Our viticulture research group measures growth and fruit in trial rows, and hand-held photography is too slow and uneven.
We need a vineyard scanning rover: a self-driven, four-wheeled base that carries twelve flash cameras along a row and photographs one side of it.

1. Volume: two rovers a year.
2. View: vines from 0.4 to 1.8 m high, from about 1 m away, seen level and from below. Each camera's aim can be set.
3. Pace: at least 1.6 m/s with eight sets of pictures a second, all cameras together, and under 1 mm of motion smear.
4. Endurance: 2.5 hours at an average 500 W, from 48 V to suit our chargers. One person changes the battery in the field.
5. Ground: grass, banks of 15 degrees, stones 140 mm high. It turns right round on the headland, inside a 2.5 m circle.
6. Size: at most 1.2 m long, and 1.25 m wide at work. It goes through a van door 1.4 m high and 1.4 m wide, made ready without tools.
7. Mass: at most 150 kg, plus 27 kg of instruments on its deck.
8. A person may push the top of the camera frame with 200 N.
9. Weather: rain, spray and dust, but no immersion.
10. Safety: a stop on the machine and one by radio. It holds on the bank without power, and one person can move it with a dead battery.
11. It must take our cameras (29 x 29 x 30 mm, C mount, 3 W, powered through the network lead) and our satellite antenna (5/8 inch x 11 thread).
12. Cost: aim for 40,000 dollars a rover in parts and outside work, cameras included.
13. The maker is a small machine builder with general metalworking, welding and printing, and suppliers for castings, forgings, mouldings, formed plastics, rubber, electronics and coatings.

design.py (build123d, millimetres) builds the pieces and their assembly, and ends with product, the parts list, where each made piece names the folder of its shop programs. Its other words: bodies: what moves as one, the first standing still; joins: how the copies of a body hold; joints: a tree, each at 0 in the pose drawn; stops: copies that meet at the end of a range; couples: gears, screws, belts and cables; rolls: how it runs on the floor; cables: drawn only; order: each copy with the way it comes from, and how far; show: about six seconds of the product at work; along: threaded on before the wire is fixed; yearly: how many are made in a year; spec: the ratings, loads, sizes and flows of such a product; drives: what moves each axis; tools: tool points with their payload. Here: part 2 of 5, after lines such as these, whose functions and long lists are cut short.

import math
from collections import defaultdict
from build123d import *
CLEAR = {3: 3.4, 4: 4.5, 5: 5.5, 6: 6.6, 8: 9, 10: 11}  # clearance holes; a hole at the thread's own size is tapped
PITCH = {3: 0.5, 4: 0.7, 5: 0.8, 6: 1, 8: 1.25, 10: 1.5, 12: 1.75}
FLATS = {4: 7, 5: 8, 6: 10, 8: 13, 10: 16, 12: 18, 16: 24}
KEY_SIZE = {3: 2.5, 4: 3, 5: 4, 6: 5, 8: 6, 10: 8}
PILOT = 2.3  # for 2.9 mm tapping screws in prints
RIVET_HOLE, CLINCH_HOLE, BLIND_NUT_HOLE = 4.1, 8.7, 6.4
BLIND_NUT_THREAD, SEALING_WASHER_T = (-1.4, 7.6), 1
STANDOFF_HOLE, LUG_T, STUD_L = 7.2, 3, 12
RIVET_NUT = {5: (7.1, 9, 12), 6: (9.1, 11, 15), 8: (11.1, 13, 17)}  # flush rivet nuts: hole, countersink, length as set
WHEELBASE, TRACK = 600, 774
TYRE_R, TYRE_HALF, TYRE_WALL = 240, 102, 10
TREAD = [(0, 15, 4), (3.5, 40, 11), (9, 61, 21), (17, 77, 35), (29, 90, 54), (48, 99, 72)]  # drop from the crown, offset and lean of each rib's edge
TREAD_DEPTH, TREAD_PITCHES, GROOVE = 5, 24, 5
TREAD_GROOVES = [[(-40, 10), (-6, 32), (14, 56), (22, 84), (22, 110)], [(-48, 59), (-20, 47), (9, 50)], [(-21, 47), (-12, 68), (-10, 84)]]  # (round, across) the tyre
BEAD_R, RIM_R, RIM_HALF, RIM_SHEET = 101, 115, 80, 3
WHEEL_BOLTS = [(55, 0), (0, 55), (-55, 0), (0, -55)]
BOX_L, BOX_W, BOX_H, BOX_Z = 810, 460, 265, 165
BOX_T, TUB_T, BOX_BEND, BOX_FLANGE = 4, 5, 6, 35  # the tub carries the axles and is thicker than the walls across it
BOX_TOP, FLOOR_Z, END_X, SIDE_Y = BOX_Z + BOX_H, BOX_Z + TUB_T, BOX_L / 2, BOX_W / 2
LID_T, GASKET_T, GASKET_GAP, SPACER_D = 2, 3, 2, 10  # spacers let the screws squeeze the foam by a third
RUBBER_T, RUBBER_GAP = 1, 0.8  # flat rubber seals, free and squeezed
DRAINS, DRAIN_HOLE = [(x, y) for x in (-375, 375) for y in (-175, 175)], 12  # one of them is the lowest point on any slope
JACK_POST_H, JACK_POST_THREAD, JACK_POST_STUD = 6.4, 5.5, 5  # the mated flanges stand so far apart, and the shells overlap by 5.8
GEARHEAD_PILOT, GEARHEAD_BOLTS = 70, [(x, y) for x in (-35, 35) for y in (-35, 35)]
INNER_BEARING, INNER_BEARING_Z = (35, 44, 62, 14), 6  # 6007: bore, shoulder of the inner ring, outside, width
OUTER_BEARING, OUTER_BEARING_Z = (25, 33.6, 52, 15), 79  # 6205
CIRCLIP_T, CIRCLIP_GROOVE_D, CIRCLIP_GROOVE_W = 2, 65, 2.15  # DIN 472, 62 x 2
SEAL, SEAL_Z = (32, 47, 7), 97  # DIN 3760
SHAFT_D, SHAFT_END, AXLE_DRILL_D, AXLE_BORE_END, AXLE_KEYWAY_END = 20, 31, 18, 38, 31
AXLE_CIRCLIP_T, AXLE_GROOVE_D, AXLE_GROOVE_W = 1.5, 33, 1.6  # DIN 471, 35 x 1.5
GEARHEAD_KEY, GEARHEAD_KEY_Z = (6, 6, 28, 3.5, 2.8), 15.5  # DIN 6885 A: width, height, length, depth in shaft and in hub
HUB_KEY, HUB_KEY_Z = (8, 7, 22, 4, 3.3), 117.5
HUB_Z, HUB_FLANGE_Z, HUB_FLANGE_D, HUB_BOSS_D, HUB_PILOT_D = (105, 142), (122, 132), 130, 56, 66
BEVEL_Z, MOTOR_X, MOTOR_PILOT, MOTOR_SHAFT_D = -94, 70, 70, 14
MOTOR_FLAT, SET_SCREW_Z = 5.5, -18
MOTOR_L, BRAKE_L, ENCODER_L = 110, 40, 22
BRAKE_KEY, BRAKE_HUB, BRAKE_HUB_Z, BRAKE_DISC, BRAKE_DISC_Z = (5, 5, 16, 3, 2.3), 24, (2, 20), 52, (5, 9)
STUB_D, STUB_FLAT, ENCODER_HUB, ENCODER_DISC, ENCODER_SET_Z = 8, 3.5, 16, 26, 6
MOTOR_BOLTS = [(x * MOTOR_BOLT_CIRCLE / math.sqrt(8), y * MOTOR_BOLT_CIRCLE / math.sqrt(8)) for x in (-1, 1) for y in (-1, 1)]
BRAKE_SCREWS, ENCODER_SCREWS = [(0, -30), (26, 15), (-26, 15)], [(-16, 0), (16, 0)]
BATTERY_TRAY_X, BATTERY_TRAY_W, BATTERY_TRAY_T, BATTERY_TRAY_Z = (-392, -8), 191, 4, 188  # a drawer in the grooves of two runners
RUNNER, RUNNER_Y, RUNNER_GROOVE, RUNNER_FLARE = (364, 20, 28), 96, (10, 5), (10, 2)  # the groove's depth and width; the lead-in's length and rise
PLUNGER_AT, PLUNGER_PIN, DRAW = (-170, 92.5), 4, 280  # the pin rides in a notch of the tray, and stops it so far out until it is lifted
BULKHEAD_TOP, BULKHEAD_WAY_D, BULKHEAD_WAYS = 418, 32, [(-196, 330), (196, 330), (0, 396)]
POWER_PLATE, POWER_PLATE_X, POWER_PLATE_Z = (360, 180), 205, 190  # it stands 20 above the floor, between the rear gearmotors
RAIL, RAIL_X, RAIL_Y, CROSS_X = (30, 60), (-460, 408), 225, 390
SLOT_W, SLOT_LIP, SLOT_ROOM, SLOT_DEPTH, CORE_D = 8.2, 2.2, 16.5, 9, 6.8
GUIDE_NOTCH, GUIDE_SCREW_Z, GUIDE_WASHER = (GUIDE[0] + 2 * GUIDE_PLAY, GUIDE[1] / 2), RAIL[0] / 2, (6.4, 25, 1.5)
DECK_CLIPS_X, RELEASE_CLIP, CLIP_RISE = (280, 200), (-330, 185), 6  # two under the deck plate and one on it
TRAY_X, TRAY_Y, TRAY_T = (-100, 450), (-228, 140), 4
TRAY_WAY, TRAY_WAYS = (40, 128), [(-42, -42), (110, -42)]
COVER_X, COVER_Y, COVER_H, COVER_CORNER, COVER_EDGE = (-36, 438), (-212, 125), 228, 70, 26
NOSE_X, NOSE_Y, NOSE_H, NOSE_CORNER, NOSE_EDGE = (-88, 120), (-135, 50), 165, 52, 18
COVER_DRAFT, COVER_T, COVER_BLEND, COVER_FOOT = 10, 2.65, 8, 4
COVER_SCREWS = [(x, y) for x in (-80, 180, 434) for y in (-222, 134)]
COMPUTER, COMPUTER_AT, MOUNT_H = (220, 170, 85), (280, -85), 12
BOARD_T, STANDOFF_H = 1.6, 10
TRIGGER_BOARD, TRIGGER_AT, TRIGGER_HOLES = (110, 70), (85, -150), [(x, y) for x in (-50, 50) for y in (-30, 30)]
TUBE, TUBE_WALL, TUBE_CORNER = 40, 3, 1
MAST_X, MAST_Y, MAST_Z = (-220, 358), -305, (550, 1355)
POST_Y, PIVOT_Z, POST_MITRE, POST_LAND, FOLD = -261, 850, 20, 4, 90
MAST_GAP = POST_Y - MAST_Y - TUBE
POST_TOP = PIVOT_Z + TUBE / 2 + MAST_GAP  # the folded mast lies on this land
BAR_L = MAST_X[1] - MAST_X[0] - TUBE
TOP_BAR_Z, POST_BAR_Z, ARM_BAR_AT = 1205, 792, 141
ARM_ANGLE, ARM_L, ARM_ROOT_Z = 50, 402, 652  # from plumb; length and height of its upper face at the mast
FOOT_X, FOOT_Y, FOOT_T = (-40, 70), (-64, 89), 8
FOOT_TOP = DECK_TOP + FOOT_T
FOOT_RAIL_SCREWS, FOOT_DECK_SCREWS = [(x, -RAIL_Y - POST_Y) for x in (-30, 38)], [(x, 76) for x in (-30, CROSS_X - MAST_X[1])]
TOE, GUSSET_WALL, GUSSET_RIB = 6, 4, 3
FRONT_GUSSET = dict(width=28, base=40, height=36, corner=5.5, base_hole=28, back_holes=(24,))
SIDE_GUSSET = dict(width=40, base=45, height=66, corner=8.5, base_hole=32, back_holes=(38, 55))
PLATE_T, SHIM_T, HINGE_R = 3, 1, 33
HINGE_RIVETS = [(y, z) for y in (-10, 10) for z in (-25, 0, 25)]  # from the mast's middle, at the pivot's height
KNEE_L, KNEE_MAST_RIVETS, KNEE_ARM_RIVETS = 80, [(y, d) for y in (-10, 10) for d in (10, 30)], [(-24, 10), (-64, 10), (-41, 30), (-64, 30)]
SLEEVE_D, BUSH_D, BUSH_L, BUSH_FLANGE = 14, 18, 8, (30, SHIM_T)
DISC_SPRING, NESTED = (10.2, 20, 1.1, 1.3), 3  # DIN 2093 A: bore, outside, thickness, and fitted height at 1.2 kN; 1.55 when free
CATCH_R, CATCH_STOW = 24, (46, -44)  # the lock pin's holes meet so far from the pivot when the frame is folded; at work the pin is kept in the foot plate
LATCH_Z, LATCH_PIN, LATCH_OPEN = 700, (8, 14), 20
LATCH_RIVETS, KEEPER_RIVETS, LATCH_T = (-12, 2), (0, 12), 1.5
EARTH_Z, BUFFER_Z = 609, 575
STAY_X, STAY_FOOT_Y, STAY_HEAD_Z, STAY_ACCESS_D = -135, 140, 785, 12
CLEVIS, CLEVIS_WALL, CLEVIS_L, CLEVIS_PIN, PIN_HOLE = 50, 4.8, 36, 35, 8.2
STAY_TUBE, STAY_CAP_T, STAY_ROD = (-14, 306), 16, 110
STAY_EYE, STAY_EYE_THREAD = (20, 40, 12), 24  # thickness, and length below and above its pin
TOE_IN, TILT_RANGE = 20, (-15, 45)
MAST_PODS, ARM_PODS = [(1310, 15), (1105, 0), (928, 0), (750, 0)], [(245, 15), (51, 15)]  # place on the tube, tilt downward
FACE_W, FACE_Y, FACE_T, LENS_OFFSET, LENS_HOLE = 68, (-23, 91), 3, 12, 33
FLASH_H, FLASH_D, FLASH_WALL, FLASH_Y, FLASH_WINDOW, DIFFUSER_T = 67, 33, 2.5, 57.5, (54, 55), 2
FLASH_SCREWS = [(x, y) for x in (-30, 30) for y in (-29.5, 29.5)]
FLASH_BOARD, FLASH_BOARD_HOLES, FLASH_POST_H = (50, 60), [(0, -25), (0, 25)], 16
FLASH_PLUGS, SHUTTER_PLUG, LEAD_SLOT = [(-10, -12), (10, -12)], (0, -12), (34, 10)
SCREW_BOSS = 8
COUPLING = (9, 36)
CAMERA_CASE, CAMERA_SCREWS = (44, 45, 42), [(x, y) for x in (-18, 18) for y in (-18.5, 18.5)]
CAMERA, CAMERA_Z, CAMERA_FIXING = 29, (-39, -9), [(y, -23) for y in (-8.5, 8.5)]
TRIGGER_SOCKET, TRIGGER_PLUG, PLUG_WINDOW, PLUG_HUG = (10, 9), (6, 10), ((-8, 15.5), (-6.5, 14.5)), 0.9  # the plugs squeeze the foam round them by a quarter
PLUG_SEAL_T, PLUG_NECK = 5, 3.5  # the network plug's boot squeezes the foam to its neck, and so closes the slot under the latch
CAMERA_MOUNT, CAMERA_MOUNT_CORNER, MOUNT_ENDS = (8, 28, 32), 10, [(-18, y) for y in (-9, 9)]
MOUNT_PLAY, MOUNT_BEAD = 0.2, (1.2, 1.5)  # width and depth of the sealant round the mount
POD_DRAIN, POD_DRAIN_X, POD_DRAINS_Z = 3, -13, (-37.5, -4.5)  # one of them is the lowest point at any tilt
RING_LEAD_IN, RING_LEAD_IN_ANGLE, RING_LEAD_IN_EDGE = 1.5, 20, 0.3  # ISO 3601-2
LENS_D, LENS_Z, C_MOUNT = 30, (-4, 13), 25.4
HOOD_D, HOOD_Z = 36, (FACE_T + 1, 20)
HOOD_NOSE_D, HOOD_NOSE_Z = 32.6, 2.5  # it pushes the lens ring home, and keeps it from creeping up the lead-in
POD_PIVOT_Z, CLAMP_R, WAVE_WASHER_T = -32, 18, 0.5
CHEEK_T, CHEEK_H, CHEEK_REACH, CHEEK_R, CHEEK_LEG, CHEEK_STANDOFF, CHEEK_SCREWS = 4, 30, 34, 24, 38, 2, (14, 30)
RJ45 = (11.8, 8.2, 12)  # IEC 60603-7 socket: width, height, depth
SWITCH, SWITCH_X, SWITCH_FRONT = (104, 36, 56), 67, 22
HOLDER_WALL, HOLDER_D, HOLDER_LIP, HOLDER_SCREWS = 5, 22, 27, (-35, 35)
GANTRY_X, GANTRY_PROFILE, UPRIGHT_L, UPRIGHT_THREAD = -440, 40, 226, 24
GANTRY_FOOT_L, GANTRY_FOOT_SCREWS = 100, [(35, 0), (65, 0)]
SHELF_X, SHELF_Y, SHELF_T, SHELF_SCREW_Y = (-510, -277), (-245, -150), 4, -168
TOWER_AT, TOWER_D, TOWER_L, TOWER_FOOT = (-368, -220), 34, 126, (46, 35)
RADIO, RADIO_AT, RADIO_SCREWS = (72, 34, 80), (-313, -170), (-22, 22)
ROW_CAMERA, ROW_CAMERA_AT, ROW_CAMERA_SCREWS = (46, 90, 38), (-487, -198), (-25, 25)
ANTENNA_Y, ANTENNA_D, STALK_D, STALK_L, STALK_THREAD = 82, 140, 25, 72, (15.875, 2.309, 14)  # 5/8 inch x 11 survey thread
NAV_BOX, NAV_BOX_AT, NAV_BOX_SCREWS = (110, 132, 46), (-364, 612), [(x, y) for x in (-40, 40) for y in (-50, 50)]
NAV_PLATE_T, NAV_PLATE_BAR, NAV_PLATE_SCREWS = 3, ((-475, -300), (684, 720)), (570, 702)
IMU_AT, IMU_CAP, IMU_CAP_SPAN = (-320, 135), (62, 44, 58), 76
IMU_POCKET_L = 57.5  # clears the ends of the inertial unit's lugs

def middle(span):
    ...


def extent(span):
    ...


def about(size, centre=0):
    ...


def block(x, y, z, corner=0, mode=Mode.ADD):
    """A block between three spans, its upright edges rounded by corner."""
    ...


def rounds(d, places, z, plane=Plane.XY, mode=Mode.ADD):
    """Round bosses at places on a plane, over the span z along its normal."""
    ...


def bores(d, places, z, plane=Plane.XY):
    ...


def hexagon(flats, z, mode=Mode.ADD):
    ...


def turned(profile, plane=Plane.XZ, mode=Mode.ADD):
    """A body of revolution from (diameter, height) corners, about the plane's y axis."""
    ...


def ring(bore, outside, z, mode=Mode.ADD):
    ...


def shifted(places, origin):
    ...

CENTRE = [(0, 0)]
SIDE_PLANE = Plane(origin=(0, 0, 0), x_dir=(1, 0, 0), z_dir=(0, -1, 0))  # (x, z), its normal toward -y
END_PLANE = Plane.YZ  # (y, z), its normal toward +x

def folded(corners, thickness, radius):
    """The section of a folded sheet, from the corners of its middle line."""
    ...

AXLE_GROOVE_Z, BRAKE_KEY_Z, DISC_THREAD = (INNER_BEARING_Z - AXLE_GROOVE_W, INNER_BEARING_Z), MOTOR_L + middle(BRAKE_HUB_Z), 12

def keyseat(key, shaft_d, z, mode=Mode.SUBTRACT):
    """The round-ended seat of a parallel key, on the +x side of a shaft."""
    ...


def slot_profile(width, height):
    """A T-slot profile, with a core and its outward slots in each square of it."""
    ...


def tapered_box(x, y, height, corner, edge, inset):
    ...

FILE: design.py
def cover_form(inset, base):
    """The cover's outside (inset 0) or the tool that it is drawn over, on a slab that spans base."""
    with BuildPart(mode=Mode.PRIVATE) as form:
        main = tapered_box(COVER_X, COVER_Y, COVER_H, COVER_CORNER, COVER_EDGE, inset)
        nose = tapered_box(NOSE_X, NOSE_Y, NOSE_H, NOSE_CORNER, NOSE_EDGE, inset)
        add([main, nose])
        fillet(new_edges(main, nose, combined=form.part).filter_by(lambda edge: edge.center().Z > 1), COVER_BLEND + inset)
        block(TRAY_X, TRAY_Y, base)
        flange = form.faces().filter_by(Plane.XY).filter_by_position(Axis.Z, base[1], base[1])[0]
        fillet(flange.inner_wires()[0].edges(), COVER_FOOT + inset)
    return form.part


def make_cover():
    with BuildPart() as cover:
        add(cover_form(0, (0, COVER_T)))
        add(cover_form(COVER_T, (-1, 0)), mode=Mode.SUBTRACT)
        bores(CLEAR[4], COVER_SCREWS, (0, COVER_T))
    return cover.part


def bare_board(size, holes, hole_d=3.2):
    with BuildPart() as board:
        block(about(size[0]), about(size[1]), (0, BOARD_T), 2)
        bores(hole_d, holes, (0, BOARD_T))
    return board.part


def make_trigger_board():
    return bare_board(TRIGGER_BOARD, TRIGGER_HOLES)


def make_imu_cap():
    length, width, height = IMU_CAP
    with BuildPart() as cap:
        block(about(length), about(width), (0, height), 4)
        block(about(IMU_CAP_SPAN + 12), about(14), (0, LUG_T), 4)
        with BuildSketch(END_PLANE):  # a gable roof prints without support
            Polygon((width / 2 - 3, 0), (width / 2 - 3, height - width / 2 - 3), (0, height - 3), (3 - width / 2, height - width / 2 - 3), (3 - width / 2, 0), align=None)
        extrude(amount=IMU_POCKET_L / 2, both=True, mode=Mode.SUBTRACT)
        block(about(8), (-width / 2, 0), (0, 14), mode=Mode.SUBTRACT)
        bores(CLEAR[4], [(x, 0) for x in about(IMU_CAP_SPAN)], (0, LUG_T))
    return cap.part


# ---------------------------------------------------------------- posts and folding frame

def tube_section():
    with BuildSketch() as section:
        RectangleRounded(TUBE, TUBE, TUBE_CORNER)
        Rectangle(TUBE - 2 * TUBE_WALL, TUBE - 2 * TUBE_WALL, mode=Mode.SUBTRACT)
    return section.sketch


def wall(side):
    """The span of a tube's wall on that side."""
    return tuple(sorted((side * TUBE / 2, side * (TUBE / 2 - TUBE_WALL))))


def rivet_nut_holes(d, places, plane, side):
    """Countersunk holes in the wall of a tube on that side of a plane through its middle."""
    hole, countersink, _ = RIVET_NUT[d]
    with Locations(*[plane.location * Pos(x, y, side * TUBE / 2) * Rot(90 - 90 * side, 0, 0) for x, y in places]):
        CounterSinkHole(hole / 2, countersink / 2, depth=TUBE_WALL, counter_sink_angle=90)


def make_post():
    """Along z from its foot; the mitred top lets the mast swing over it."""
    top, pivot = POST_TOP - FOOT_TOP, PIVOT_Z - FOOT_TOP
    with BuildPart() as post:
        extrude(tube_section(), amount=top)
        split(bisect_by=Plane((0, TUBE / 2 - POST_LAND, top), z_dir=(0, -math.sin(math.radians(POST_MITRE)), math.cos(math.radians(POST_MITRE)))), keep=Keep.BOTTOM)
        bores(BUSH_D, [(0, pivot)], about(TUBE), END_PLANE)
        bores(PIN_HOLE, [(0, pivot - CATCH_R)], wall(1), END_PLANE)
        rivet_nut_holes(6, [(0, z) for z in SIDE_GUSSET["back_holes"]], END_PLANE, 1)
        rivet_nut_holes(6, [(0, z) for z in FRONT_GUSSET["back_holes"]], SIDE_PLANE, 1)
        bores(RIVET_HOLE, [(y, LATCH_Z - FOOT_TOP) for y in LATCH_RIVETS], wall(1), END_PLANE)
        rivet_nut_holes(5, [(0, EARTH_Z - FOOT_TOP)], END_PLANE, 1)
    return post.part


def make_crossbar():
    with BuildPart() as bar:
        extrude(tube_section(), amount=BAR_L)
        bores(RIVET_HOLE, [(0, BAR_L / 2)], wall(-1), SIDE_PLANE)  # vent for welding
    return bar.part


def make_post_bar():
    """Along z from the front post; its x points to the cameras' side and its y down."""
    start = MAST_X[0] + TUBE / 2
    stay = [(POST_BAR_Z - STAY_HEAD_Z, STAY_X - start)]
    with BuildPart() as bar:
        extrude(tube_section(), amount=BAR_L)
        rivet_nut_holes(8, stay, END_PLANE, -1)
        bores(STAY_ACCESS_D, stay, wall(1), END_PLANE)
        rivet_nut_holes(5, [(0, SWITCH_X + x - start) for x in HOLDER_SCREWS], END_PLANE, 1)
    return bar.part


ARM_SIN, ARM_COS = math.sin(math.radians(ARM_ANGLE)), math.cos(math.radians(ARM_ANGLE))


def on_knee(along, below):
    """(y, z) from the mast's middle, of a point so far up the arm's upper face from the mast, and so far below that face."""
    return (-TUBE / 2 + along * ARM_SIN + below * ARM_COS, ARM_ROOT_Z + along * ARM_COS - below * ARM_SIN)


def on_knee_at(y, below):
    return on_knee((y + TUBE / 2 - below * ARM_COS) / ARM_SIN, below)


MAST_KNEE_HOLES, ARM_KNEE_HOLES = [on_knee_at(*p) for p in KNEE_MAST_RIVETS], [on_knee(*p) for p in KNEE_ARM_RIVETS]
CHEEK_HOLES = [y - CHEEK_STANDOFF - TUBE / 2 for y in CHEEK_SCREWS]


def mast(side):
    """side: 1 at the rear, -1 at the front; the pods are screwed to the inner wall."""
    with BuildPart() as tube:
        extrude(Pos(0, 0, MAST_Z[0]) * tube_section(), amount=extent(MAST_Z))
        bores(RIVET_HOLE, shifted(HINGE_RIVETS, (0, PIVOT_Z)) + MAST_KNEE_HOLES, about(TUBE), END_PLANE)
        rivet_nut_holes(5, [(y, z) for y in CHEEK_HOLES for z, _ in MAST_PODS], END_PLANE, -side)
        bores(RIVET_HOLE, [(y, LATCH_Z) for y in KEEPER_RIVETS], wall(1), END_PLANE)
    return tube.part


def make_rear_mast():
    return mast(1)


def make_front_mast():
    return mast(-1)


def arm(side):
    """Along z from its open lower end; its upper face is toward -y."""
    with BuildPart() as tube:
        extrude(tube_section(), amount=ARM_L)
        split(bisect_by=Plane((0, -TUBE / 2, ARM_L), z_dir=(0, ARM_COS, ARM_SIN)), keep=Keep.BOTTOM)
        bores(RIVET_HOLE, [(below - TUBE / 2, ARM_L + along) for along, below in KNEE_ARM_RIVETS], about(TUBE), END_PLANE)
        rivet_nut_holes(5, [(y, z) for y in CHEEK_HOLES for z, _ in ARM_PODS], END_PLANE, -side)
    return tube.part


def make_rear_arm():
    return arm(1)


def make_front_arm():
    return arm(-1)


def make_knee_plate():
    """Drawn in (y, z) from the mast's middle."""
    with BuildPart() as plate:
        with BuildSketch() as outline:
            Polygon(on_knee(-KNEE_L, 0), on_knee(-KNEE_L, TUBE), on_knee_at(TUBE / 2 - 1, TUBE), on_knee_at(TUBE / 2 - 1, 0), align=None)
            fillet(outline.vertices(), 2)
        extrude(amount=PLATE_T)
        bores(RIVET_HOLE, MAST_KNEE_HOLES + ARM_KNEE_HOLES, (0, PLATE_T))
    return plate.part


def make_hinge_plate():
    """Drawn in (y, z) from the mast's middle, at the pivot's height."""
    pivot = (POST_Y - MAST_Y, 0)
    with BuildPart() as plate:
        with BuildSketch() as outline:
            with Locations((middle((-TUBE / 2, pivot[0])), 0)):
                Rectangle(pivot[0] + TUBE / 2, 2 * HINGE_R)
            fillet(outline.vertices().group_by(Axis.X)[0], 3)
            with Locations(pivot):
                Circle(HINGE_R)
        extrude(amount=PLATE_T)
        bores(RIVET_HOLE, HINGE_RIVETS, (0, PLATE_T))
        bores(SLEEVE_BORE, [pivot], (0, PLATE_T))
        bores(CLEAR[8], [(pivot[0] + CATCH_R, 0)], (0, PLATE_T))  # folded, it lies over the post's hole for the lock pin
    return plate.part


def make_hinge_shim():  # as thick as the bushes' flanges
    with BuildPart() as shim:
        block(about(TUBE - 2), about(2 * HINGE_R), (0, SHIM_T), 2)
        bores(RIVET_HOLE, HINGE_RIVETS, (0, SHIM_T))
    return shim.part


SLEEVE_PLAY = 0.5  # at each end: room for the plate's flexing, the tube's tolerance and the flange's wear
BUSH_BORE, BUSH_FIT, SLEEVE_BORE, SLEEVE_END = SLEEVE_D + 0.2, BUSH_D + 0.09, 10.2, TUBE / 2 + SHIM_T - SLEEVE_PLAY
BUSH_OUTSIDE = [(BUSH_FIT - 1, -BUSH_L), (BUSH_FIT, 0.5 - BUSH_L), (BUSH_FIT, 0), (BUSH_FLANGE[0], 0), BUSH_FLANGE]
SLEEVE_OUTSIDE = [(SLEEVE_D - 0.8, -SLEEVE_END), (SLEEVE_D, 0.4 - SLEEVE_END), (SLEEVE_D, SLEEVE_END)]


def make_pivot_bush():  # its bore closes by 0.09 as it is pressed in; its flange is the friction face
    with BuildPart() as bush:
        turned([(BUSH_BORE, -BUSH_L), *BUSH_OUTSIDE, (BUSH_BORE, BUSH_FLANGE[1])])
    return bush.part


def make_pivot_sleeve():  # shorter than the gap between the plates, so that the disc springs press these on the bushes
    with BuildPart() as sleeve:
        turned([(SLEEVE_BORE, -SLEEVE_END), *SLEEVE_OUTSIDE, (SLEEVE_BORE, SLEEVE_END)])
    return sleeve.part


def make_post_spacer():  # inside the post, round its bushes: it takes the disc springs' squeeze off the walls
    with BuildPart() as spacer:
        ring(BUSH_FIT + 0.2, 26, about(TUBE - 2 * TUBE_WALL - 0.1))
    return spacer.part


def make_foot_plate():
    with BuildPart() as plate:
        block(FOOT_X, FOOT_Y, (0, FOOT_T), 6)
        bores(CLEAR[6], FOOT_RAIL_SCREWS + FOOT_DECK_SCREWS, (0, FOOT_T))
        bores(PIN_HOLE, [CATCH_STOW], (0, FOOT_T))
        bores(6, [(TUBE / 2 + SIDE_GUSSET["base_hole"], 0), (0, -TUBE / 2 - FRONT_GUSSET["base_hole"])], (0, FOOT_T))
    return plate.part


def gusset(width, base, height, corner, base_hole, back_holes):
    """A ribbed corner bracket, its back on the plane x = 0."""
    with BuildPart() as bracket:
        with BuildSketch(SIDE_PLANE):
            Polygon((0, 0), (base, 0), (base, TOE), (0, height), align=None)
        extrude(amount=width / 2, both=True)
        block((GUSSET_WALL, 2 * base), about(width - 2 * GUSSET_RIB), (GUSSET_WALL, height), corner, Mode.SUBTRACT)
        bores(CLEAR[6], [(base_hole, 0)], (0, GUSSET_WALL))
        bores(CLEAR[6], [(0, z) for z in back_holes], (0, GUSSET_WALL), END_PLANE)
    return bracket.part


def make_front_gusset():
    return gusset(**FRONT_GUSSET)


def make_side_gusset():
    return gusset(**SIDE_GUSSET)


def make_clevis():
    """A length of channel, its back on z = 0 and its pin along x."""
    with BuildPart() as clevis:
        block(about(CLEVIS), about(CLEVIS_L), (0, CLEVIS))
        block(about(CLEVIS - 2 * CLEVIS_WALL), about(CLEVIS_L), (CLEVIS_WALL, CLEVIS), mode=Mode.SUBTRACT)
        bores(CLEAR[8], CENTRE, (0, CLEVIS_WALL))
        bores(PIN_HOLE, [(0, CLEVIS_PIN)], about(CLEVIS), END_PLANE)
    return clevis.part


def make_stay_tube():
    with BuildPart() as tube:
        extrude(Pos(0, 0, STAY_TUBE[0]) * tube_section(), amount=extent(STAY_TUBE))
        bores(PIN_HOLE, CENTRE, about(TUBE), END_PLANE)
    return tube.part


def make_stay_cap():
    with BuildPart() as cap:
        block(about(TUBE), about(TUBE), (0, STAY_CAP_T), TUBE_CORNER)
        bores(12, CENTRE, (0, STAY_CAP_T))
    return cap.part


def make_stay_eye():
    thickness, below, above = STAY_EYE
    with BuildPart() as eye:
        block(about(TUBE), about(thickness), (-below, above))
        bores(PIN_HOLE, CENTRE, about(TUBE), END_PLANE)
        bores(12, CENTRE, (-below, STAY_EYE_THREAD - below))
        bores(10.2, CENTRE, (-below, STAY_EYE_THREAD + 4 - below))
    return eye.part


def make_switch_holder():
    """Its front face lies on z = 0; y = 0 is the top of the bar."""
    width, height = SWITCH[0] + 0.6, SWITCH[1] + 0.6
    with BuildPart() as holder:
        block(about(width + 2 * HOLDER_WALL), (-HOLDER_LIP, height + 2 * HOLDER_WALL), (-HOLDER_D, 0), 6)
        block(about(width + 20), (-HOLDER_LIP, 0), (-HOLDER_D, 1 - HOLDER_WALL), mode=Mode.SUBTRACT)
        block(about(width), (HOLDER_WALL, HOLDER_WALL + height), (-HOLDER_D, 0), 1, Mode.SUBTRACT)
        bores(CLEAR[5], [(x, -TUBE / 2) for x in HOLDER_SCREWS], (-HOLDER_WALL, 0))
        bores(CLEAR[3], [(HOLDER_WALL + SWITCH[1] / 2, -HOLDER_D / 2)], about(width + 20), END_PLANE)
    return holder.part


# ---------------------------------------------------------------- camera pod

def make_face_plate():
    """For the rear mast. The lens ring goes in from the front, with a film of silicone grease."""
    flash, land = (-LENS_OFFSET, FLASH_Y), FACE_T - RING_LEAD_IN
    mouth = LENS_HOLE / 2 + RING_LEAD_IN * math.tan(math.radians(RING_LEAD_IN_ANGLE))
    with BuildPart() as plate:
        block(about(FACE_W, flash[0]), FACE_Y, (0, FACE_T), 2)
        block(about(FLASH_WINDOW[0], flash[0]), about(FLASH_WINDOW[1], flash[1]), (0, FACE_T), 4, Mode.SUBTRACT)
        with BuildSketch(Plane.XZ):
            with BuildLine():
                FilletPolyline((LENS_HOLE / 2, 0), (LENS_HOLE / 2, land), (mouth, FACE_T), (mouth + 1, FACE_T), radius=RING_LEAD_IN_EDGE)
                Polyline((mouth + 1, FACE_T), (mouth + 1, FACE_T + 1), (0, FACE_T + 1), (0, 0), (LENS_HOLE / 2, 0))
            make_face()
        revolve(axis=Axis.Z, mode=Mode.SUBTRACT)
        bores(3.2, CAMERA_SCREWS + shifted(FLASH_SCREWS, flash), (0, FACE_T))
    return plate.part


def make_front_face_plate():
    with BuildPart() as plate:
        add(make_face_plate())
        mirror(about=Plane.YZ, mode=Mode.REPLACE)
    return plate.part


def make_diffuser():
    with BuildPart() as diffuser:
        block(about(FACE_W), about(FLASH_H), (0, DIFFUSER_T), 2)
        bores(CLEAR[3], FLASH_SCREWS, (0, DIFFUSER_T))
    return diffuser.part


def flash_room():
    with BuildSketch() as room:
        Rectangle(FACE_W - 2 * FLASH_WALL, FLASH_H - 2 * FLASH_WALL)
        with Locations(*FLASH_SCREWS):
            RectangleRounded(SCREW_BOSS, SCREW_BOSS, 2, mode=Mode.SUBTRACT)
    return room.sketch


def make_flash_housing():
    """Its back lies on z = 0."""
    rim = FLASH_D - RUBBER_GAP
    with BuildPart() as housing:
        block(about(FACE_W), about(FLASH_H), (0, rim), 2)
        extrude(Pos(0, 0, FLASH_WALL) * flash_room(), amount=rim, mode=Mode.SUBTRACT)
        rounds(SCREW_BOSS, FLASH_BOARD_HOLES, (0, FLASH_POST_H))
        bores(PILOT, FLASH_BOARD_HOLES, (FLASH_POST_H - 10, FLASH_POST_H))
        bores(PILOT, FLASH_SCREWS, (rim - 11, rim))
        block(about(LEAD_SLOT[0]), about(LEAD_SLOT[1], SHUTTER_PLUG[1]), (0, FLASH_WALL), 4, Mode.SUBTRACT)  # the split grommet closes it
    return housing.part


def make_flash_gasket():
    with BuildPart() as seal:
        block(about(FACE_W), about(FLASH_H), (0, RUBBER_T), 2)
        extrude(flash_room(), amount=RUBBER_T, mode=Mode.SUBTRACT)
        bores(CLEAR[3], FLASH_SCREWS, (0, RUBBER_T))
    return seal.part

def make_flash_board():
    return bare_board(FLASH_BOARD, FLASH_BOARD_HOLES)


MOUNT_X = (-CAMERA / 2 - CAMERA_MOUNT[0], -CAMERA / 2)  # it stands 0.5 proud of the housing, so that the bracket clamps metal


def mount_outline(play, behind=0):
    """Drawn in (y, z), on the mount's outer face."""
    _, width, length = CAMERA_MOUNT
    with BuildSketch() as outline:
        with Locations((0, CAMERA_Z[0] - behind)):
            Rectangle(width + 2 * play, length + play + behind, align=(Align.CENTER, Align.MIN))
        chamfer(outline.vertices().group_by(Axis.Y)[-1], CAMERA_MOUNT_CORNER)
    return END_PLANE.offset(MOUNT_X[0]) * outline.sketch


def bead_outline():
    """The rebate round the mount, on the housing's outer face."""
    return Pos(-CAMERA_CASE[0] / 2 - MOUNT_X[0], 0, 0) * mount_outline(MOUNT_BEAD[0], MOUNT_BEAD[0])


def make_camera_mount():
    """It leads the camera's 3 W into bracket and tube: 6 K/W beside the housing's 11, a rise of 12 K."""
    with BuildPart() as mount:
        extrude(mount_outline(0), amount=CAMERA_MOUNT[0])
        bores(4, [(0, POD_PIVOT_Z), (0, POD_PIVOT_Z + CLAMP_R)], MOUNT_X, END_PLANE)
        with Locations(*[Location((MOUNT_X[0], y, z), (0, -90, 0)) for y, z in CAMERA_FIXING]):
            CounterSinkHole(CLEAR[3] / 2, 6.8 / 2, counter_sink_angle=90)
        bores(3, MOUNT_ENDS, (CAMERA_Z[0], CAMERA_Z[0] + 7))
        bores(3 - PITCH[3], MOUNT_ENDS, (CAMERA_Z[0], CAMERA_Z[0] + 9))
    return mount.part


def camera_housing(side):
    """The mount fills the window in its -x wall. On the front mast (side -1) it stands the other way up, so its drains are in the other wall."""
    width, height, depth = CAMERA_CASE
    with BuildPart() as housing:
        block(about(width), about(height), (-depth, -RUBBER_GAP), 2)
        block(about(LENS_D + 1), about(LENS_D + 1), (CAMERA_Z[0], 0), mode=Mode.SUBTRACT)
        extrude(mount_outline(MOUNT_PLAY), amount=CAMERA_MOUNT[0], mode=Mode.SUBTRACT)
        extrude(bead_outline(), amount=MOUNT_BEAD[1], mode=Mode.SUBTRACT)
        block(*PLUG_WINDOW, (-depth, CAMERA_Z[0]), 2, Mode.SUBTRACT)
        for z in POD_DRAINS_Z:
            block(about(POD_DRAIN, POD_DRAIN_X), sorted((0, -side * height)), about(POD_DRAIN, z), mode=Mode.SUBTRACT)
        bores(PILOT, CAMERA_SCREWS, (-12.5, 0))
        bores(CLEAR[3], MOUNT_ENDS, (-depth, CAMERA_Z[0]))
    return housing.part


def make_camera_housing():
    return camera_housing(1)


def make_front_camera_housing():
    return camera_housing(-1)


def make_mount_sealant():  # the two screws in the mount's end are bedded in it too
    with BuildPart() as bead:
        extrude(bead_outline(), amount=MOUNT_BEAD[1])
        extrude(mount_outline(0), amount=CAMERA_MOUNT[0], mode=Mode.SUBTRACT)
    return bead.part


def make_camera_gasket():
    through = (0, RUBBER_T)
    with BuildPart() as seal:
        block(about(CAMERA_CASE[0]), about(CAMERA_CASE[1]), through, 2)
        block(about(LENS_D + 1), about(LENS_D + 1), through, mode=Mode.SUBTRACT)
        bores(CLEAR[3], CAMERA_SCREWS, through)
    return seal.part


def make_plug_seal():  # self-adhesive; it fills the housing's window and hugs both plugs
    through = (0, PLUG_SEAL_T)
    with BuildPart() as seal:
        block(*PLUG_WINDOW, through, 2)
        block(about(RJ45[0] - 2 * PLUG_HUG), about(RJ45[1] - 2 * PLUG_HUG), through, mode=Mode.SUBTRACT)
        bores(TRIGGER_PLUG[0] - 2 * PLUG_HUG, [TRIGGER_SOCKET], through)
    return seal.part


def make_lens_hood():
    """A petal hood: narrow petals above and below, wide ones at the sides."""
    low, high = HOOD_Z
    with BuildPart() as hood:
        turned([(LENS_D + 0.2, HOOD_NOSE_Z), (HOOD_NOSE_D, HOOD_NOSE_Z), (HOOD_D - 2, low), (HOOD_D - 2, LENS_Z[1] - 4), (HOOD_D + 2, high), (HOOD_D - 1.5, high),
                (LENS_D + 0.2, LENS_Z[1])])
        for angle in (40, 140):
            across = Plane(origin=(0, 0, 0), x_dir=(math.cos(math.radians(angle)), math.sin(math.radians(angle)), 0),
                           z_dir=(math.sin(math.radians(angle)), -math.cos(math.radians(angle)), 0))
            bores(14, [(0, high + 2)], about(2 * HOOD_D), across)
    return hood.part


def on_arc(radius, tilt):
    """A point of the cheek, as (forward from its bend, up), so far from the pod's pivot and tilted down so far."""
    return (CHEEK_REACH + radius * math.cos(math.radians(tilt)), -radius * math.sin(math.radians(tilt)))


def make_rear_pod_bracket():
    """The leg lies on the tube's inner wall (x = 0); the cheek is bent inward by the toe-in."""
    toe, half = math.radians(TOE_IN), CHEEK_H / 2
    ahead, bend = Vector(-math.sin(toe), -math.cos(toe), 0), Vector(-CHEEK_T / 2, CHEEK_T / 2 * math.tan(toe / 2), 0)
    cheek = Plane(origin=(0, 0, 0), x_dir=ahead, z_dir=ahead.cross(Vector(0, 0, 1)))
    up, down = TILT_RANGE
    with BuildPart() as bracket:
        extrude(folded([(bend.X, CHEEK_LEG), bend, bend + ahead * 70], CHEEK_T, CHEEK_T + 1), amount=CHEEK_H, both=True)
        with BuildSketch(cheek) as outline:
            with BuildLine():
                Polyline(on_arc(CHEEK_R, down + 22), (CHEEK_REACH - 8, -half), (-50, -half), (-50, half), (CHEEK_REACH + 12, half), on_arc(CHEEK_R, up - 13))
                ThreePointArc(on_arc(CHEEK_R, up - 13), on_arc(CHEEK_R, 0), on_arc(CHEEK_R, down + 22))
            make_face()
            fillet(outline.vertices(), 4)
            with BuildLine(mode=Mode.PRIVATE) as path:
                ThreePointArc(on_arc(CLAMP_R, up), on_arc(CLAMP_R, 0), on_arc(CLAMP_R, down))
            SlotArc(path.wire(), 4.2, mode=Mode.SUBTRACT)
            with Locations(on_arc(0, 0)):
                Circle(4.2 / 2, mode=Mode.SUBTRACT)
        extrude(amount=30, both=True, mode=Mode.INTERSECT)
        fillet(bracket.edges().filter_by(Axis.X).group_by(Axis.Y)[-1], 3)
        bores(CLEAR[5], [(y, 0) for y in CHEEK_SCREWS], (-CHEEK_T, 0), END_PLANE)
    return bracket.part


def make_front_pod_bracket():
    with BuildPart() as bracket:
        add(make_rear_pod_bracket())
        mirror(about=Plane.YZ, mode=Mode.REPLACE)
    return bracket.part


# ---------------------------------------------------------------- navigation gantry

def make_gantry_foot():
    with BuildPart() as foot:
        block((-GANTRY_PROFILE / 2, GANTRY_FOOT_L - GANTRY_PROFILE / 2), about(GANTRY_PROFILE), (0, FOOT_T), 2)
        bores(CLEAR[6], GANTRY_FOOT_SCREWS, (0, FOOT_T))
        with Locations(Rot(180, 0, 0)):
            CounterSinkHole(CLEAR[8] / 2, 18 / 2, depth=FOOT_T, counter_sink_angle=90)
    return foot.part


def make_gantry_upright():
    with BuildPart() as upright:
        extrude(slot_profile(GANTRY_PROFILE, GANTRY_PROFILE), amount=UPRIGHT_L)
        bores(8, CENTRE, (0, UPRIGHT_THREAD))
        bores(8, CENTRE, (UPRIGHT_L - UPRIGHT_THREAD, UPRIGHT_L))
    return upright.part


def make_gantry_bar():
    with BuildPart() as bar:
        extrude(slot_profile(GANTRY_PROFILE, GANTRY_PROFILE), amount=RAIL_Y + GANTRY_PROFILE / 2, both=True)
        bores(CLEAR[8], [(0, z) for z in (-RAIL_Y, RAIL_Y)], about(GANTRY_PROFILE), SIDE_PLANE)
    return bar.part


def make_gantry_shelf():
    through = (0, SHELF_T)
    with BuildPart() as shelf:
        block(SHELF_X, SHELF_Y, through, 5)
        bores(CLEAR[8], [(GANTRY_X, -RAIL_Y)], through)
        bores(CLEAR[6], [(GANTRY_X, SHELF_SCREW_Y)], through)
        bores(12.5, [TOWER_AT], through)
        bores(CLEAR[4], shifted([(x, 0) for x in RADIO_SCREWS], RADIO_AT) + shifted([(0, y) for y in ROW_CAMERA_SCREWS], ROW_CAMERA_AT), through)
    return shelf.part


def make_tower_foot():
    d, height = TOWER_FOOT
    with BuildPart() as foot:
        turned([(12.6, 0), (d - 8, 0), (d, 6), (d, 16), (TOWER_D + 2, height), (12.6, height)])
    return foot.part


def make_nav_plate():
    """Drawn in (x, z)."""
    bar_x, bar_z = NAV_PLATE_BAR
    with BuildPart() as plate:
        block(bar_x, bar_z, (0, NAV_PLATE_T), 4)
        block((GANTRY_X - GANTRY_PROFILE / 2, NAV_BOX_AT[0] + NAV_BOX[0] / 2), (NAV_BOX_AT[1] - NAV_BOX[1] / 2, bar_z[1]), (0, NAV_PLATE_T), 4)
        bores(CLEAR[6], [(GANTRY_X, z) for z in NAV_PLATE_SCREWS], (0, NAV_PLATE_T))
        bores(CLEAR[4], shifted(NAV_BOX_SCREWS, NAV_BOX_AT), (0, NAV_PLATE_T))
    return plate.part


STALK_STUD = 16
STALK_RELIEF = (12.5, 4)
STALK_PROFILE = [(STALK_THREAD[0] - 3, STALK_L + STALK_THREAD[2]), (STALK_THREAD[0], STALK_L + STALK_THREAD[2] - 1.5), (STALK_THREAD[0], STALK_L),
                 (STALK_D - 1, STALK_L), (STALK_D, STALK_L - 0.5), (STALK_D, 0)]


def make_antenna_stalk():
    with BuildPart() as stalk:
        turned([(0, STALK_L + STALK_THREAD[2])] + STALK_PROFILE + [(0, 0)])
        ring(STALK_RELIEF[0], STALK_D, (STALK_L, STALK_L + STALK_RELIEF[1]), Mode.SUBTRACT)
        bores(6, CENTRE, (0, STALK_STUD))
        bores(6 - PITCH[6], CENTRE, (0, STALK_STUD + 3))
    return stalk.part


# ---------------------------------------------------------------- bought: fasteners

def shank(d, length):
    return [(0, -length), (d - 0.8, -length), (d, 0.4 - length)]


def make_socket_screw(d, length):
    head = {3: 5.5, 4: 7, 5: 8.5, 6: 10, 8: 13, 10: 16}[d]
    with BuildPart() as screw:
        turned(shank(d, length) + [(d, 0), (head, 0), (head, 0.9 * d), (0.9 * head, d), (0, d)])
        hexagon(KEY_SIZE[d], (0.45 * d, d), Mode.SUBTRACT)
    return screw.part


def make_button_screw(d, length):
    head = {3: 5.7, 4: 7.6, 5: 9.5, 6: 10.5, 8: 14}[d]
    with BuildPart() as screw:
        turned(shank(d, length) + [(d, 0), (head, 0), (head, 0.08 * d), (0.85 * head, 0.3 * d), (0.5 * head, 0.55 * d), (0, 0.55 * d)])
        hexagon(0.62 * d, (0.2 * d, d), Mode.SUBTRACT)
    return screw.part


def make_countersunk_screw(d, length):
    with BuildPart() as screw:
        turned(shank(d, length) + [(d, -0.62 * d), (2.24 * d, 0), (0, 0)])
        hexagon(KEY_SIZE[d] - d // 5, (-0.44 * d, 0), Mode.SUBTRACT)
    return screw.part


def make_hex_bolt(d, length):
    with BuildPart() as bolt:
        turned(shank(d, length) + [(d, 0), (0, 0)])
        hexagon(FLATS[d], (0, 0.64 * d))
    return bolt.part


def make_tapping_screw(d, length):
    with BuildPart() as screw:
        turned([(0, -length), (0.6, -length), (d, 2.3 - length), (d, 0), (5.5, 0), (5.5, 1.4), (3.6, 2.4), (0, 2.4)])
        block(about(2.8), about(0.7), (1.1, 2.4), mode=Mode.SUBTRACT)
        block(about(0.7), about(2.8), (1.1, 2.4), mode=Mode.SUBTRACT)
    return screw.part


def make_threaded_rod(d, length):
    with BuildPart() as rod:
        turned(shank(d, length) + [(d, 0), (0, 0)])
    return rod.part


def make_set_screw(d, length):
    with BuildPart() as screw:
        turned(shank(d, length) + [(d, 0), (0, 0)])
        hexagon(d / 2, (-d / 2, 0), Mode.SUBTRACT)
    return screw.part


def make_lock_nut(d):
    height, collar = {4: (3.2, 5), 8: (6.8, 9.2), 10: (8.4, 11.4)}[d]
    with BuildPart() as nut:
        hexagon(FLATS[d], (0, height))
        rounds(FLATS[d] - 1, CENTRE, (height, collar))
        bores(d, CENTRE, (0, collar))
    return nut.part


def make_thin_nut(d):
    with BuildPart() as nut:
        hexagon(FLATS[d], (0, d / 2))
        bores(d, CENTRE, (0, d / 2))
    return nut.part


WASHER_T, LARGE_WASHER_T = 0.8, 2


def flat_ring(bore, outside, thickness):
    with BuildPart() as washer:
        ring(bore, outside, (0, thickness))
    return washer.part


def make_washer(d):
    return flat_ring(d + 0.3, 2.25 * d, WASHER_T)


def make_wave_washer(d):
    return flat_ring(d + 0.3, 2.25 * d, WAVE_WASHER_T)


def make_large_washer():  # it bridges the profile's slot
    return flat_ring(8.4, 24, LARGE_WASHER_T)


def make_guide_washer():  # it spreads the screw's load on the print
    return flat_ring(*GUIDE_WASHER)


def make_sealing_washer(d):
    return flat_ring(d + 0.7, 1.75 * d, SEALING_WASHER_T)


def make_spacer():
    return flat_ring(5.3, SPACER_D, GASKET_GAP)


def make_panel_seal():
    return flat_ring(22, 28, RUBBER_T)


def make_disc_spring():
    bore, outside, thickness, height = DISC_SPRING
    with BuildPart() as spring:
        turned([(bore, height - thickness), (outside, 0), (outside, thickness), (bore, height)])
    return spring.part


def make_rivet_nut(d):
    """A flush rivet nut, as set in the tube's wall."""
    hole, head, length = RIVET_NUT[d]
    with BuildPart() as nut:
        turned([(d + 0.3, 0), (head, 0), (hole, (hole - head) / 2), (hole, -TUBE_WALL), (head, -TUBE_WALL), (head, -TUBE_WALL - 1.2), (hole - 0.1, -TUBE_WALL - 2),
                (hole - 0.1, -length), (d, -length), (d, -TUBE_WALL - 2), (d + 0.3, -TUBE_WALL - 2)])
    return nut.part


def make_clinch_nut():
    with BuildPart() as nut:
        turned([(6, -0.9), (CLINCH_HOLE, -0.9), (CLINCH_HOLE, 0), (11, 0), (11, 4), (6, 4)])
    return nut.part


def make_blind_nut():
    # Its closed end lets no water through. The knurled collar and the groove that the sheet flows into are left out
    mouth, floor = BLIND_NUT_THREAD
    with BuildPart() as nut:
        turned([(5, mouth), (BLIND_NUT_HOLE, mouth), (BLIND_NUT_HOLE, 0), (8.7, 0), (8.7, floor + 2), (0, floor + 2), (0, floor), (5, floor)])
    return nut.part


def make_clinch_stud():
    with BuildPart() as stud:
        turned([(0, 0), (4, 0), (4, STUD_L - 0.45), (3.1, STUD_L), (0, STUD_L)])
    return stud.part


def make_rivet(grip):
    """A blind rivet, as set."""
    with BuildPart() as rivet:
        turned([(0, -grip - 3), (4, -grip - 3), (5.6, -grip - 1.2), (5.6, -grip), (4, -grip), (4, 0), (8, 0), (7, 0.8), (3, 1.3), (0, 1.3)])
    return rivet.part


def make_blind_standoff():  # its head lies flush in the floor, and lets no water through
    height = POWER_PLATE_Z - BOX_Z
    with BuildPart() as standoff:
        turned([(0, 0), (STANDOFF_HOLE, 0), (STANDOFF_HOLE, height), (5, height), (5, height - 10), (0, height - 10)])
    return standoff.part


def make_slot_nut():
    """The profile's face is z = 0; its slot runs along x."""
    half = [(3.9, -0.6), (3.9, -SLOT_LIP), (7.5, -SLOT_LIP), (7.5, -5), (5.5, -7)]
    with BuildPart() as nut:
        with BuildSketch(END_PLANE):
            Polygon(*[(-y, z) for y, z in half], *half[::-1], align=None)
        extrude(amount=8, both=True)
        with Locations((5.5, 0, 2 - SLOT_DEPTH)):  # the sprung ball bears on the slot's floor, and keeps the nut where it is put
            Sphere(2)
        bores(6, CENTRE, (-7, 0))
    return nut.part


def make_eye_bolt():
    with BuildPart() as bolt:
        turned(shank(6, 11) + [(6, 0), (14, 0), (12, 4), (0, 4)])
        with Locations(Location((0, 0, 15), (90, 0, 0))):
            Torus(11, 3)
    return bolt.part


def make_standoff():
    with BuildPart() as standoff:
        hexagon(5.5, (0, STANDOFF_H))
        rounds(3, CENTRE, (-5, 0))
        bores(3, CENTRE, (STANDOFF_H - 7, STANDOFF_H))
    return standoff.part


def make_jack_post():
    with BuildPart() as post:
        hexagon(5, (0, JACK_POST_H))
        rounds(3, CENTRE, (-JACK_POST_STUD, 0))
        bores(3, CENTRE, (JACK_POST_H - JACK_POST_THREAD, JACK_POST_H))
    return post.part


def make_rubber_mount():
    with BuildPart() as mount:
        turned(shank(4, 6) + [(4, 0), (15, 0), (15, MOUNT_H), (4, MOUNT_H), (4, MOUNT_H - 5), (0, MOUNT_H - 5)])
    return mount.part


def make_buffer():
    with BuildPart() as buffer:
        turned([(0, 0), (20, 0), (16.8, -MAST_GAP), (0, -MAST_GAP)])
    return buffer.part


def make_drain_valve():  # the floor's underside is z = 0; its lips are drawn open
    with BuildPart() as valve:
        turned([(2, -8), (5, -8), (10, -2), (17, -2), (17, 0), (DRAIN_HOLE, 0), (DRAIN_HOLE, TUB_T), (14, TUB_T), (11, TUB_T + 1), (7, TUB_T + 1), (7, -2)])
    return valve.part


def make_plunger():
    lip = FLOOR_Z + RUNNER[2] - BATTERY_TRAY_Z - RUNNER_GROOVE[1]
    tip = -lip - BATTERY_TRAY_T
    with BuildPart() as plunger:
        turned([(0, tip), (PLUNGER_PIN, tip), (PLUNGER_PIN, -lip), (6, -lip), (6, 14), (14, 18), (14, 23), (0, 24)])
        hexagon(FLATS[6], (0, 5))
    return plunger.part


def make_lead_grommet():
    """The back of the flash housing is z = 0."""
    with BuildPart() as grommet:
        for lip, z in ((1.5, (-1.5, 0)), (0, (0, FLASH_WALL)), (0.5, (FLASH_WALL, FLASH_WALL + 1.5))):
            block(about(LEAD_SLOT[0] + 2 * lip), about(LEAD_SLOT[1] + 2 * lip, SHUTTER_PLUG[1]), z, 4 + lip)
        bores(4, FLASH_PLUGS, about(20))
        bores(2.5, [SHUTTER_PLUG], about(20))
    return grommet.part


def make_flash_coupling():  # plug and socket as one piece
    d, length = COUPLING
    half = [(d - 1, 0), (d, 0.5), (d, length / 2 - 7), (6, length / 2), (4, length / 2)]
    with BuildPart() as coupling:
        turned(half + [(across, -z) for across, z in half[:0:-1]])
    return coupling.part


def make_bulkhead_grommet():
    d = BULKHEAD_WAY_D
    with BuildPart() as grommet:
        turned([(25, 2), (d + 4, 2), (d + 6, 0), (d, 0), (d, -BOX_T), (d + 2, -BOX_T), (d - 1, -BOX_T - 2), (25, -BOX_T - 2)])
    return grommet.part


def make_edge_grommet():
    """It lines a way through the tray, whose top is z = 0."""
    with BuildPart() as grommet:
        for lip, z in ((4, (0, 1.5)), (0, (-TRAY_T, 0)), (1, (-TRAY_T - 1.5, -TRAY_T))):
            block(about(TRAY_WAY[0] + 2 * lip), about(TRAY_WAY[1] + 2 * lip), z, 10 + lip)
        block(about(TRAY_WAY[0] - 4), about(TRAY_WAY[1] - 4), (-TRAY_T - 1.5, 1.5), 8, Mode.SUBTRACT)
    return grommet.part


def make_cable_tie():
    """Round the bar between the posts and the leads behind it."""
    with BuildPart() as tie:
        with BuildSketch() as loop:
            Polygon((-21, -21), (20.7, -21), (27, -9), (27, 9), (20.7, 21), (-21, 21), align=None)
            Polygon((-20, -20), (20, -20), (26, -8.7), (26, 8.7), (20, 20), (-20, 20), align=None, mode=Mode.SUBTRACT)
        extrude(amount=2.4, both=True)
    return tie.part


def make_cable_clip():
    """A stick-on base with its tie round the leads."""
    with BuildPart() as clip:
        block(about(28), about(14), (0, 1), 1)
        with BuildSketch(SIDE_PLANE):
            with Locations((0, CLIP_RISE)):
                RectangleRounded(34, 11, 4)
                RectangleRounded(32, 9, 3, mode=Mode.SUBTRACT)
        extrude(amount=2.4, both=True)
    return clip.part


# ---------------------------------------------------------------- bought: wheel and drive

def tread_line(inset):
    """(radius, offset) corners of the tread from one flank to the other, inset into the rubber."""
    half = [(TYRE_R - drop - inset * math.cos(math.radians(lean)), offset_ - inset * math.sin(math.radians(lean))) for drop, offset_, lean in TREAD]
    return [(r, -z) for r, z in half[::-1]] + half


def make_tyre():
    """A road tread: grooves sweep from the middle out over each shoulder, half a pitch apart."""
    tread, floor, liner = tread_line(0), tread_line(TREAD_DEPTH), tread_line(TYRE_WALL)
    inside = [(BEAD_R - 1, RIM_HALF - TYRE_WALL), (RIM_R, RIM_HALF - TYRE_WALL), (TYRE_R - 80, TYRE_HALF - TYRE_WALL - 1)]
    with BuildPart() as tyre:
        with BuildSketch(Plane.XZ):
            with BuildLine():
                Polyline(*tread)
                for side, flank in ((-1, tread[0]), (1, tread[-1])):
                    heel = (RIM_R + 2, side * (RIM_HALF + 2))
                    ThreePointArc(flank, (TYRE_R - 75, side * TYRE_HALF), heel)
                    Polyline(heel, (RIM_R, side * RIM_HALF), (BEAD_R, side * RIM_HALF), (BEAD_R, 0))
            make_face()
            Polygon(*[(r, -z) for r, z in inside], *liner, *inside[::-1], align=None, mode=Mode.SUBTRACT)
        revolve(axis=Axis.Z)
        ring(2 * (TYRE_R - TREAD_DEPTH), 2 * TYRE_R + 2, about(GROOVE), Mode.SUBTRACT)
        with BuildPart(mode=Mode.PRIVATE) as grooves:
            with BuildSketch(END_PLANE.offset(TYRE_R - 38)):
                for line in TREAD_GROOVES:
                    with BuildLine():
                        Polyline(*line)
                        offset(amount=GROOVE / 2, kind=Kind.INTERSECTION)
                    make_face()
            extrude(amount=40)
            turned([(0, floor[0][1]), *[(2 * r, z) for r, z in floor], (0, floor[-1][1])], mode=Mode.SUBTRACT)
        pitch = [*grooves.solids(), *grooves.part.mirror(Plane.XY).rotate(Axis.Z, 180 / TREAD_PITCHES).solids()]
        add([groove.rotate(Axis.Z, 2 + 360 * k / TREAD_PITCHES, transform=True) for k in range(TREAD_PITCHES) for groove in pitch], mode=Mode.SUBTRACT)
    return tyre.part


RIM_FACE = SIDE_Y + HUB_FLANGE_Z[1] - TRACK / 2


def make_rim():
    t, seat, well = RIM_SHEET, 2 * BEAD_R, 2 * BEAD_R - 24
    outside = [(well, 34), (seat, 54), (seat, RIM_HALF), (2 * RIM_R - 4, RIM_HALF), (2 * RIM_R, RIM_HALF + 5)]
    inside = [(2 * RIM_R - 3, RIM_HALF + 6.5), (2 * RIM_R - 6, RIM_HALF + 2), (seat + 2, RIM_HALF + 2), (seat - 4, RIM_HALF - 1), (seat - 4, 55), (well - 4, 35)]
    with BuildPart() as rim:
        turned([(d, -z) for d, z in outside[::-1]] + outside + inside + [(d, -z) for d, z in inside[::-1]])
        turned([(HUB_PILOT_D + 0.4, RIM_FACE), (142, RIM_FACE), (156, RIM_FACE + 10), (well - 2, RIM_FACE + 10), (well - 2, RIM_FACE + 10 + t),
                (154, RIM_FACE + 10 + t), (140, RIM_FACE + t), (HUB_PILOT_D + 0.4, RIM_FACE + t)])
        bores(CLEAR[10], WHEEL_BOLTS, (RIM_FACE, RIM_FACE + t))
        rounds(8, CENTRE, (0, 28), Plane((66, 66, 44), z_dir=(-1, -1, 1.4)))  # valve
    return rim.part


def bearing_ring(bearing, outer):
    bore, shoulder, outside, width = bearing
    with BuildPart() as race:
        if outer:
            ring(shoulder + 0.2, outside, (0, width))
            for z in (0, width - 0.3):  # the seals lie below the rings' faces
                ring(0, outside - (outside - bore) / 4, (z, z + 0.3), Mode.SUBTRACT)
        else:
            ring(bore, shoulder, (0, width))
        chamfer([e for e in race.edges().filter_by(GeomType.CIRCLE) if abs(2 * e.radius - (outside if outer else bore)) < 0.01], 0.5)
    return race.part


def make_inner_bearing_inner_ring():
    return bearing_ring(INNER_BEARING, False)


def make_inner_bearing_outer_ring():
    return bearing_ring(INNER_BEARING, True)


def make_outer_bearing_inner_ring():
    return bearing_ring(OUTER_BEARING, False)


def make_outer_bearing_outer_ring():
    return bearing_ring(OUTER_BEARING, True)


def make_circlip():
    with BuildPart() as clip:
        ring(CIRCLIP_GROOVE_D - 10, CIRCLIP_GROOVE_D, (-CIRCLIP_T, 0))
        block((0, 40), about(14), (-CIRCLIP_T, 0), mode=Mode.SUBTRACT)
        bores(2.5, [(27.5, 11), (27.5, -11)], (-CIRCLIP_T, 0))
    return clip.part


def make_axle_circlip():
    through = (-AXLE_CIRCLIP_T, 0)
    with BuildPart() as clip:
        ring(AXLE_GROOVE_D, AXLE_GROOVE_D + 9, through)
        block((0, 30), about(5), through, mode=Mode.SUBTRACT)
        bores(2.5, [(18.2, 5), (18.2, -5)], through)
    return clip.part


def make_shaft_seal():  # drawn as fitted; when free it is 0.2 larger outside and 1 smaller at the lip
    bore, outside, width = SEAL
    with BuildPart() as seal:
        turned([(outside, 0), (outside, width), (bore + 2, width), (bore, 2.5), (bore + 2, 1), (bore + 5, 1), (bore + 5, width - 2), (outside - 4, width - 2),
                (outside - 4, 0)])
    return seal.part


def make_o_ring(bore, cord):
    with BuildPart() as seal:
        Torus((bore + cord) / 2, cord / 2)
    return seal.part


def make_hub_key():
    with BuildPart() as key:
        keyseat(HUB_KEY, OUTER_BEARING[0], HUB_KEY_Z, Mode.ADD)
    return key.part


def make_gearhead_key():
    with BuildPart() as key:
        keyseat(GEARHEAD_KEY, SHAFT_D, GEARHEAD_KEY_Z, Mode.ADD)
    return key.part


def make_brake_key():
    with BuildPart() as key:
        keyseat(BRAKE_KEY, MOTOR_SHAFT_D, BRAKE_KEY_Z, Mode.ADD)
    return key.part


def make_gearhead():
    """Its output flange lies on the inside of the side wall; the motor stands toward +x."""
    face, input_at = -TUB_T, [(0, BEVEL_Z)]
    with BuildPart() as case:
        block(about(90), about(90), (face - 12, face), 8)
        rounds(GEARHEAD_PILOT - 0.04, CENTRE, (face, face + 4))
        rounds(80, CENTRE, (BEVEL_Z + 40, face - 12))
        block(about(80), about(80), about(80, BEVEL_Z), 6)
        rounds(70, input_at, (40, MOTOR_X - 14), END_PLANE)
        block((MOTOR_X - 14, MOTOR_X), about(80), about(79, BEVEL_Z))
        bores(25.2, CENTRE, (BEVEL_Z - 13, 0))
        bores(26.2, input_at, (0, MOTOR_X), END_PLANE)
        bores(MOTOR_PILOT, input_at, (MOTOR_X - 4, MOTOR_X), END_PLANE)
        bores(8, [(MOTOR_X + SET_SCREW_Z, BEVEL_Z)], about(80), SIDE_PLANE)  # for the set screw's key
        bores(8, GEARHEAD_BOLTS, (face - 12, face))
        bores(5, shifted(MOTOR_BOLTS, input_at[0]), (MOTOR_X - 14, MOTOR_X), END_PLANE)
    return case.part


def make_gearhead_output():
    with BuildPart() as shaft:
        turned([(0, BEVEL_Z - 12.8), (25, BEVEL_Z - 12.8), (25, -1), (SHAFT_D, -1), (SHAFT_D, SHAFT_END - 1), (SHAFT_D - 2, SHAFT_END), (0, SHAFT_END)])
        keyseat(GEARHEAD_KEY, SHAFT_D, GEARHEAD_KEY_Z)
    return shaft.part


def make_gearhead_input():
    """On the motor's axis, from its flange; the motor's shaft has a flat."""
    with BuildPart() as sleeve:
        rounds(26, CENTRE, (13.5 - MOTOR_X, -6))
        bores(MOTOR_SHAFT_D + 0.03, CENTRE, (-32, 0))
        bores(5, [(0, SET_SCREW_Z)], (-13, 0), SIDE_PLANE)
    return sleeve.part


def make_motor():
    with BuildPart() as motor:
        block(about(80), about(80), (0, 8), 6)
        rounds(MOTOR_PILOT - 0.04, CENTRE, (-3, 0))
        rounds(76, CENTRE, (8, MOTOR_L))
        block(about(30), (30, 48), about(30, 80), 3)  # terminal box
        bores(MOTOR_SHAFT_D + 0.2, CENTRE, (-3, MOTOR_L))
        bores(40.4, CENTRE, (14.8, MOTOR_L - 14.8))
        bores(CLEAR[5], MOTOR_BOLTS, (0, 8))
        bores(4, BRAKE_SCREWS, (MOTOR_L - 8, MOTOR_L))
    return motor.part


def make_motor_rotor():
    with BuildPart() as rotor:
        rounds(MOTOR_SHAFT_D, CENTRE, (-30, MOTOR_L + BRAKE_L - 2))
        rounds(40, CENTRE, (15, MOTOR_L - 15))
        rounds(STUB_D, CENTRE, (MOTOR_L, MOTOR_L + BRAKE_L + 12))
        keyseat(BRAKE_KEY, MOTOR_SHAFT_D, BRAKE_KEY_Z)
        block(about(STUB_D), (-STUB_D, -STUB_FLAT), (MOTOR_L + BRAKE_L, MOTOR_L + BRAKE_L + 12), mode=Mode.SUBTRACT)
        block(about(MOTOR_SHAFT_D), (MOTOR_FLAT, MOTOR_SHAFT_D), (-30, -5), mode=Mode.SUBTRACT)
    return rotor.part


def make_brake():
    with BuildPart() as brake:
        turned([(MOTOR_SHAFT_D + 1, 0), (74, 0), (74, 5), (70, 5), (70, 9), (74, 9), (74, BRAKE_L), (MOTOR_SHAFT_D + 1, BRAKE_L)])
        bores(BRAKE_HUB + 1, CENTRE, (0, BRAKE_HUB_Z[1] + 1))
        bores(BRAKE_DISC + 1, CENTRE, (BRAKE_DISC_Z[0] - 0.1, BRAKE_DISC_Z[1] + 0.1))  # drawn lifted
        bores(CLEAR[4], BRAKE_SCREWS, (0, BRAKE_L))
        bores(3, ENCODER_SCREWS, (BRAKE_L - 6, BRAKE_L))
    return brake.part


def make_brake_disc():  # the friction disc with its keyed hub
    with BuildPart() as disc:
        rounds(BRAKE_HUB, CENTRE, BRAKE_HUB_Z)
        rounds(BRAKE_DISC, CENTRE, BRAKE_DISC_Z)
        bores(MOTOR_SHAFT_D + 0.03, CENTRE, BRAKE_HUB_Z)
        block((0, MOTOR_SHAFT_D / 2 + BRAKE_KEY[4]), about(BRAKE_KEY[0]), BRAKE_HUB_Z, mode=Mode.SUBTRACT)
    return disc.part

def make_encoder():
    with BuildPart() as encoder:
        turned([(9, 0), (44, 0), (44, ENCODER_L - 2), (40, ENCODER_L), (0, ENCODER_L), (0, 14), (9, 14)])
        block(about(14), (16, 28), (5, 17), 1)  # plug
        bores(ENCODER_HUB + 1, CENTRE, (0, 12))
        bores(ENCODER_DISC + 1, CENTRE, (9.8, 11.2))
        bores(4, [(0, ENCODER_SET_Z)], (0, 22), SIDE_PLANE)  # for the set screw's key
        bores(CLEAR[3], ENCODER_SCREWS, (0, ENCODER_L))
    return encoder.part
